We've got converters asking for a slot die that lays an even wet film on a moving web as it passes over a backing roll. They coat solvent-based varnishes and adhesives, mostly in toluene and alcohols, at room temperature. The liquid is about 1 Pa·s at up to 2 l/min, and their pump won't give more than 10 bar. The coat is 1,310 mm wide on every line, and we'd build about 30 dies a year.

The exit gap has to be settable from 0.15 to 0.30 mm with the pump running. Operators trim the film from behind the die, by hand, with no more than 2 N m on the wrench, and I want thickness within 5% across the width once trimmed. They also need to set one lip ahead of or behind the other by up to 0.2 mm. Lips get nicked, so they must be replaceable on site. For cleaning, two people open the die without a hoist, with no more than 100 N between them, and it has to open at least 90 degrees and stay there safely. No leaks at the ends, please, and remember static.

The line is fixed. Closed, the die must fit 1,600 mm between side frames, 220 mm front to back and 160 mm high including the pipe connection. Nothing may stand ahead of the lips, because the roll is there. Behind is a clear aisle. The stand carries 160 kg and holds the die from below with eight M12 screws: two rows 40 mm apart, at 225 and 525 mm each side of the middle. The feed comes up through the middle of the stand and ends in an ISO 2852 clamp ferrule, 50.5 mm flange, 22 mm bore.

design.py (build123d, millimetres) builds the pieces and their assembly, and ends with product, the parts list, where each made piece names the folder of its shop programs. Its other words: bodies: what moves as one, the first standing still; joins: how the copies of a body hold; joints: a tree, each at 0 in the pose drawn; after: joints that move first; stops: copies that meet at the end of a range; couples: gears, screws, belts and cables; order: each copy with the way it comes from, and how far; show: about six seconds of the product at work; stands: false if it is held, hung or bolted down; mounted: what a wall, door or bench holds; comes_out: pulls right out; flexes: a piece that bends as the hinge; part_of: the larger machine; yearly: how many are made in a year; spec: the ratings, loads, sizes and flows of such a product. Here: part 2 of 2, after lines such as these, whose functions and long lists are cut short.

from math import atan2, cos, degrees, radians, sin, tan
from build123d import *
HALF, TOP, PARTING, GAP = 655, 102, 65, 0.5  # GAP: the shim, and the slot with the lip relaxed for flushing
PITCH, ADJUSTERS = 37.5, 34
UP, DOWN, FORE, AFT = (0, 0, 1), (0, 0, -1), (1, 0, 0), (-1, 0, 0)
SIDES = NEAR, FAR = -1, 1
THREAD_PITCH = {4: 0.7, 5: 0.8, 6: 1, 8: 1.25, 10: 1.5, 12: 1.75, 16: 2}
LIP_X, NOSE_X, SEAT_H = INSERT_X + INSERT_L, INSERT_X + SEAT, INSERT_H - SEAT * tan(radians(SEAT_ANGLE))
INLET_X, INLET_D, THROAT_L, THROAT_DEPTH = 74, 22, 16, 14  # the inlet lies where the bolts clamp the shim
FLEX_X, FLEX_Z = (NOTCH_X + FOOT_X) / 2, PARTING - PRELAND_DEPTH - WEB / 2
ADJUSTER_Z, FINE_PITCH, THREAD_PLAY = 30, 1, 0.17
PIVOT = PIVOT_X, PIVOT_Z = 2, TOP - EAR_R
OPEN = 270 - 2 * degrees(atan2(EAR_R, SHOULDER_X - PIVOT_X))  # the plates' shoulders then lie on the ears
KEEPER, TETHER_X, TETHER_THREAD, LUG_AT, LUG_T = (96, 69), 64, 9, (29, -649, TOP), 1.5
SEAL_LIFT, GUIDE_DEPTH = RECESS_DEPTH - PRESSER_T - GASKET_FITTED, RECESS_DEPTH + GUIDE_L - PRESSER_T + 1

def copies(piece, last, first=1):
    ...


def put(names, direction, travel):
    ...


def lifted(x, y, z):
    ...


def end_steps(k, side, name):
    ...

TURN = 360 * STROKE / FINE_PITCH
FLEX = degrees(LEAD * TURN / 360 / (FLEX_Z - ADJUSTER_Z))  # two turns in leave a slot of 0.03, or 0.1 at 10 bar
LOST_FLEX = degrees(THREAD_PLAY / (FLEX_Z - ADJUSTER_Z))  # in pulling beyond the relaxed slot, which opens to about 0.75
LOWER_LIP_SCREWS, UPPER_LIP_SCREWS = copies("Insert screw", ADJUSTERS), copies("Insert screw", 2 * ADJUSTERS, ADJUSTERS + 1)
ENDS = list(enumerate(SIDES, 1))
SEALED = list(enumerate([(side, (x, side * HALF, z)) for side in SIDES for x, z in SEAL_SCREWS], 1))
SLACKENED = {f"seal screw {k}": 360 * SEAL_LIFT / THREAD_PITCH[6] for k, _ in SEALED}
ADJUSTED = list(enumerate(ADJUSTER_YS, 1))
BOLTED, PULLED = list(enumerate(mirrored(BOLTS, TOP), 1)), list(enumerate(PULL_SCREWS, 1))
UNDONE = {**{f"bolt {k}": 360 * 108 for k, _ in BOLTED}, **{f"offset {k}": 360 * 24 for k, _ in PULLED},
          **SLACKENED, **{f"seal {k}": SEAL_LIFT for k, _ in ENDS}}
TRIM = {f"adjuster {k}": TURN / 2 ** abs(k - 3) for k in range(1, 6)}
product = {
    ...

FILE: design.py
    "joins": [*[[shim_copy, "Lower body-1", "rests"] for shim_copy in copies("Offset shim", 6)],  # only while the die is open: the offset screws clamp them
              *[[dowel_copy, "Lower body-1", "press"] for dowel_copy in copies("Dowel", 2)],  # m6 in H7, tapped down to the floor and shut in
              *[[f"Plate dowel-{k}", f"{name} lower plate-1", "press"] for k, name in enumerate(["Near", "Near", "Far", "Far"], 1)],
              *[[guide_copy, f"Pressure plate-{k}", "press"] for k, _ in ENDS for guide_copy in copies("Guide pin", 2 * k, 2 * k - 1)],
              *[[f"End gasket-{k}", f"Pressure plate-{k}", "glue"] for k, _ in ENDS],  # the sheet is adhesive-backed
              *[[f"Lock pin-{k}", f"Hinge pin-{k}", "snap"] for k, _ in ENDS],
              *[[f"Hinge bush-{k}", f"{name} lower plate-1", "press"] for k, name in enumerate(["Near", "Far"] * 2, 1)]],
    "joints": [
        *[{"name": f"adjuster {k}", "type": "screw", "on": "frame", "moves": f"adjuster {k}", "at": lifted(0, y, ADJUSTER_Z), "axis": FORE,
           "pitch": FINE_PITCH, "range": [-TURN, TURN]} for k, y in ADJUSTED],
        {"name": "lip", "type": "hinge", "on": "frame", "moves": "lip", "at": lifted(FLEX_X, 0, FLEX_Z), "axis": [0, -1, 0],
         "range": [-FLEX, FLEX], "flexes": "Lower body-1"},
        *[{"name": f"bolt {k}", "type": "screw", "on": "frame", "moves": f"bolt {k}", "at": lifted(*at), "axis": UP,
           "pitch": THREAD_PITCH[12], "range": [0, UNDONE[f"bolt {k}"]], "comes_out": True} for k, at in BOLTED],
        *[{"name": f"offset {k}", "type": "screw", "on": "upper", "moves": f"offset {k}", "at": lifted(*at), "axis": AFT,
           "pitch": THREAD_PITCH[8], "range": [0, UNDONE[f"offset {k}"]], "comes_out": True} for k, at in PULLED],
        *[{"name": f"seal screw {k}", "type": "screw", "on": "upper", "moves": f"seal screw {k}", "at": lifted(*at), "axis": [0, side, 0],
           "pitch": THREAD_PITCH[6], "range": [0, SLACKENED[f"seal screw {k}"]]} for k, (side, at) in SEALED],
        *[{"name": f"seal {k}", "type": "slide", "on": "upper", "moves": f"seal {k}", "at": lifted(KEEPER[0], side * HALF, KEEPER[1]),
           "axis": [0, side, 0], "range": [0, SEAL_LIFT], "after": SLACKENED} for k, side in ENDS],
        # The upper body is swung by its turning bars, never by a hoist, and is then pinned.
        {"name": "open", "type": "hinge", "on": "frame", "moves": "upper", "at": lifted(PIVOT_X, 0, PIVOT_Z), "axis": [0, -1, 0],
         "range": [0, OPEN], "after": UNDONE},
    ],
    "couples": [{"follows": "lip", "drive": "adjuster 3", "ratio": FLEX / TURN, "between": ["Lip nut-3", "Adjusting screw-3"]}],
    "stops": [*[{"joint": f"adjuster {k}", "at": at, "between": [f"Adjusting screw-{k}", other]}
                for k, _ in ADJUSTED for at, other in [(-TURN, f"Adjuster nut-{k}"), (TURN, "Lower body-1")]],
              *[{"joint": f"seal {k}", "at": at, "between": pair} for k, name in enumerate(["Near", "Far"], 1)
                for at, pair in [(0, [f"End gasket-{k}", "Upper body-1"]), (SEAL_LIFT, [f"Pressure plate-{k}", f"{name} upper plate-1"])]],
              {"joint": "open", "at": 0, "between": ["Upper body-1", "Body shim-1"]},
              {"joint": "open", "at": OPEN, "between": ["Near upper plate-1", "Near lower plate-1"]}],
    # Inserts are set flush with the bodies' ends. Lip nuts take 8 Nm, yoke screws 2 Nm; seal screws go in evenly, 0.6 turn past touch.
    # Each adjuster nut is turned under its slack yoke until the screw, at its stop, leaves a slot of 0.03; 10 degrees shift that by 0.025.
    "order": [
        {"put": ["Lower body-1"]}, put(copies("Dowel", 2), UP, 30), put(copies("Lip nut", ADJUSTERS), FORE, 40),
        *[{"group": f"lip {k}", "steps": [{"put": [f"Lip insert-{k}"]}, put([f"Seal cord-{k}"], AFT, 10)]} for k in (1, 2)],
        put(["@lip 1"], (1, 0, 1), 30), put(LOWER_LIP_SCREWS, DOWN, 40),
        put(copies("Adjusting screw", ADJUSTERS), AFT, 150), put(copies("Adjuster nut", ADJUSTERS), AFT, 30),
        put(copies("Yoke", ADJUSTERS), AFT, 30), put(copies("Yoke screw", 2 * ADJUSTERS), AFT, 30),
        put(["Offset bar-1"], UP, 40), put(copies("Bar screw", 9), DOWN, 70), put(["Body shim-1"], UP, 30),
        {"group": "upper half", "steps": [{"put": ["Upper body-1"]}, put(["@lip 2"], (1, 0, -1), 30),
                                          put(UPPER_LIP_SCREWS, UP, 40), put(copies("Jack screw", 4), UP, 50)]},
        put(["@upper half"], UP, 60), put(copies("Offset shim", 6), UP, 60), put(copies("Offset screw", 12), AFT, 40),
        put(copies("Push screw", 6), AFT, 30), put(copies("Body bolt", 34), UP, 70),
        *end_steps(1, NEAR, "Near"), *end_steps(2, FAR, "Far"),
        put(["Earth lug-1"], UP, 20), put(["Lug screw-1"], UP, 30),
        put(["Earth lug-2"], (0, -1, 0), 20), put(["Lug screw-2"], (0, -1, 0), 30),
        put(["Inlet O-ring-1"], DOWN, 20), put(["Feed adapter-1"], DOWN, 30), put(copies("Adapter screw", 4), DOWN, 40),
    ],
    "show": [{"move": TRIM, "seconds": 1.2}, {"move": dict.fromkeys(TRIM, 0), "seconds": 0.8},
             {"move": UNDONE, "seconds": 1.5}, {"move": {"open": OPEN}, "seconds": 2.5}],
    "stands": False,
    "mounted": ["Lower body-1"],
    "part_of": "web coating line",
    "spec": {
        "mates": [["Feed adapter-1", "ISO 2852 clamp ferrule 50.5"], ["Lower body-1", "M12"], ["Upper body-1", "M16"], ["Upper body-1", "M10"]],
        "flows": [{"of": "water", "bar": 10, "in": [INLET_X, 0, 2], "out": lifted(LIP_X - 1, 0, PARTING + GAP / 2)}],
        "loads": [{"in": "Lower body-1", "bar": 10}, {"in": "Feed adapter-1", "bar": 10}, {"joint": "adjuster 3", "newton_metres": 3}],
        "work": [{"drive": "adjuster 3", "by": "hand", "out": "lip", "travel": 2 * FLEX - LOST_FLEX}],
        "size": [189, 1426, 138],
        "grams": 144000,
    },
}
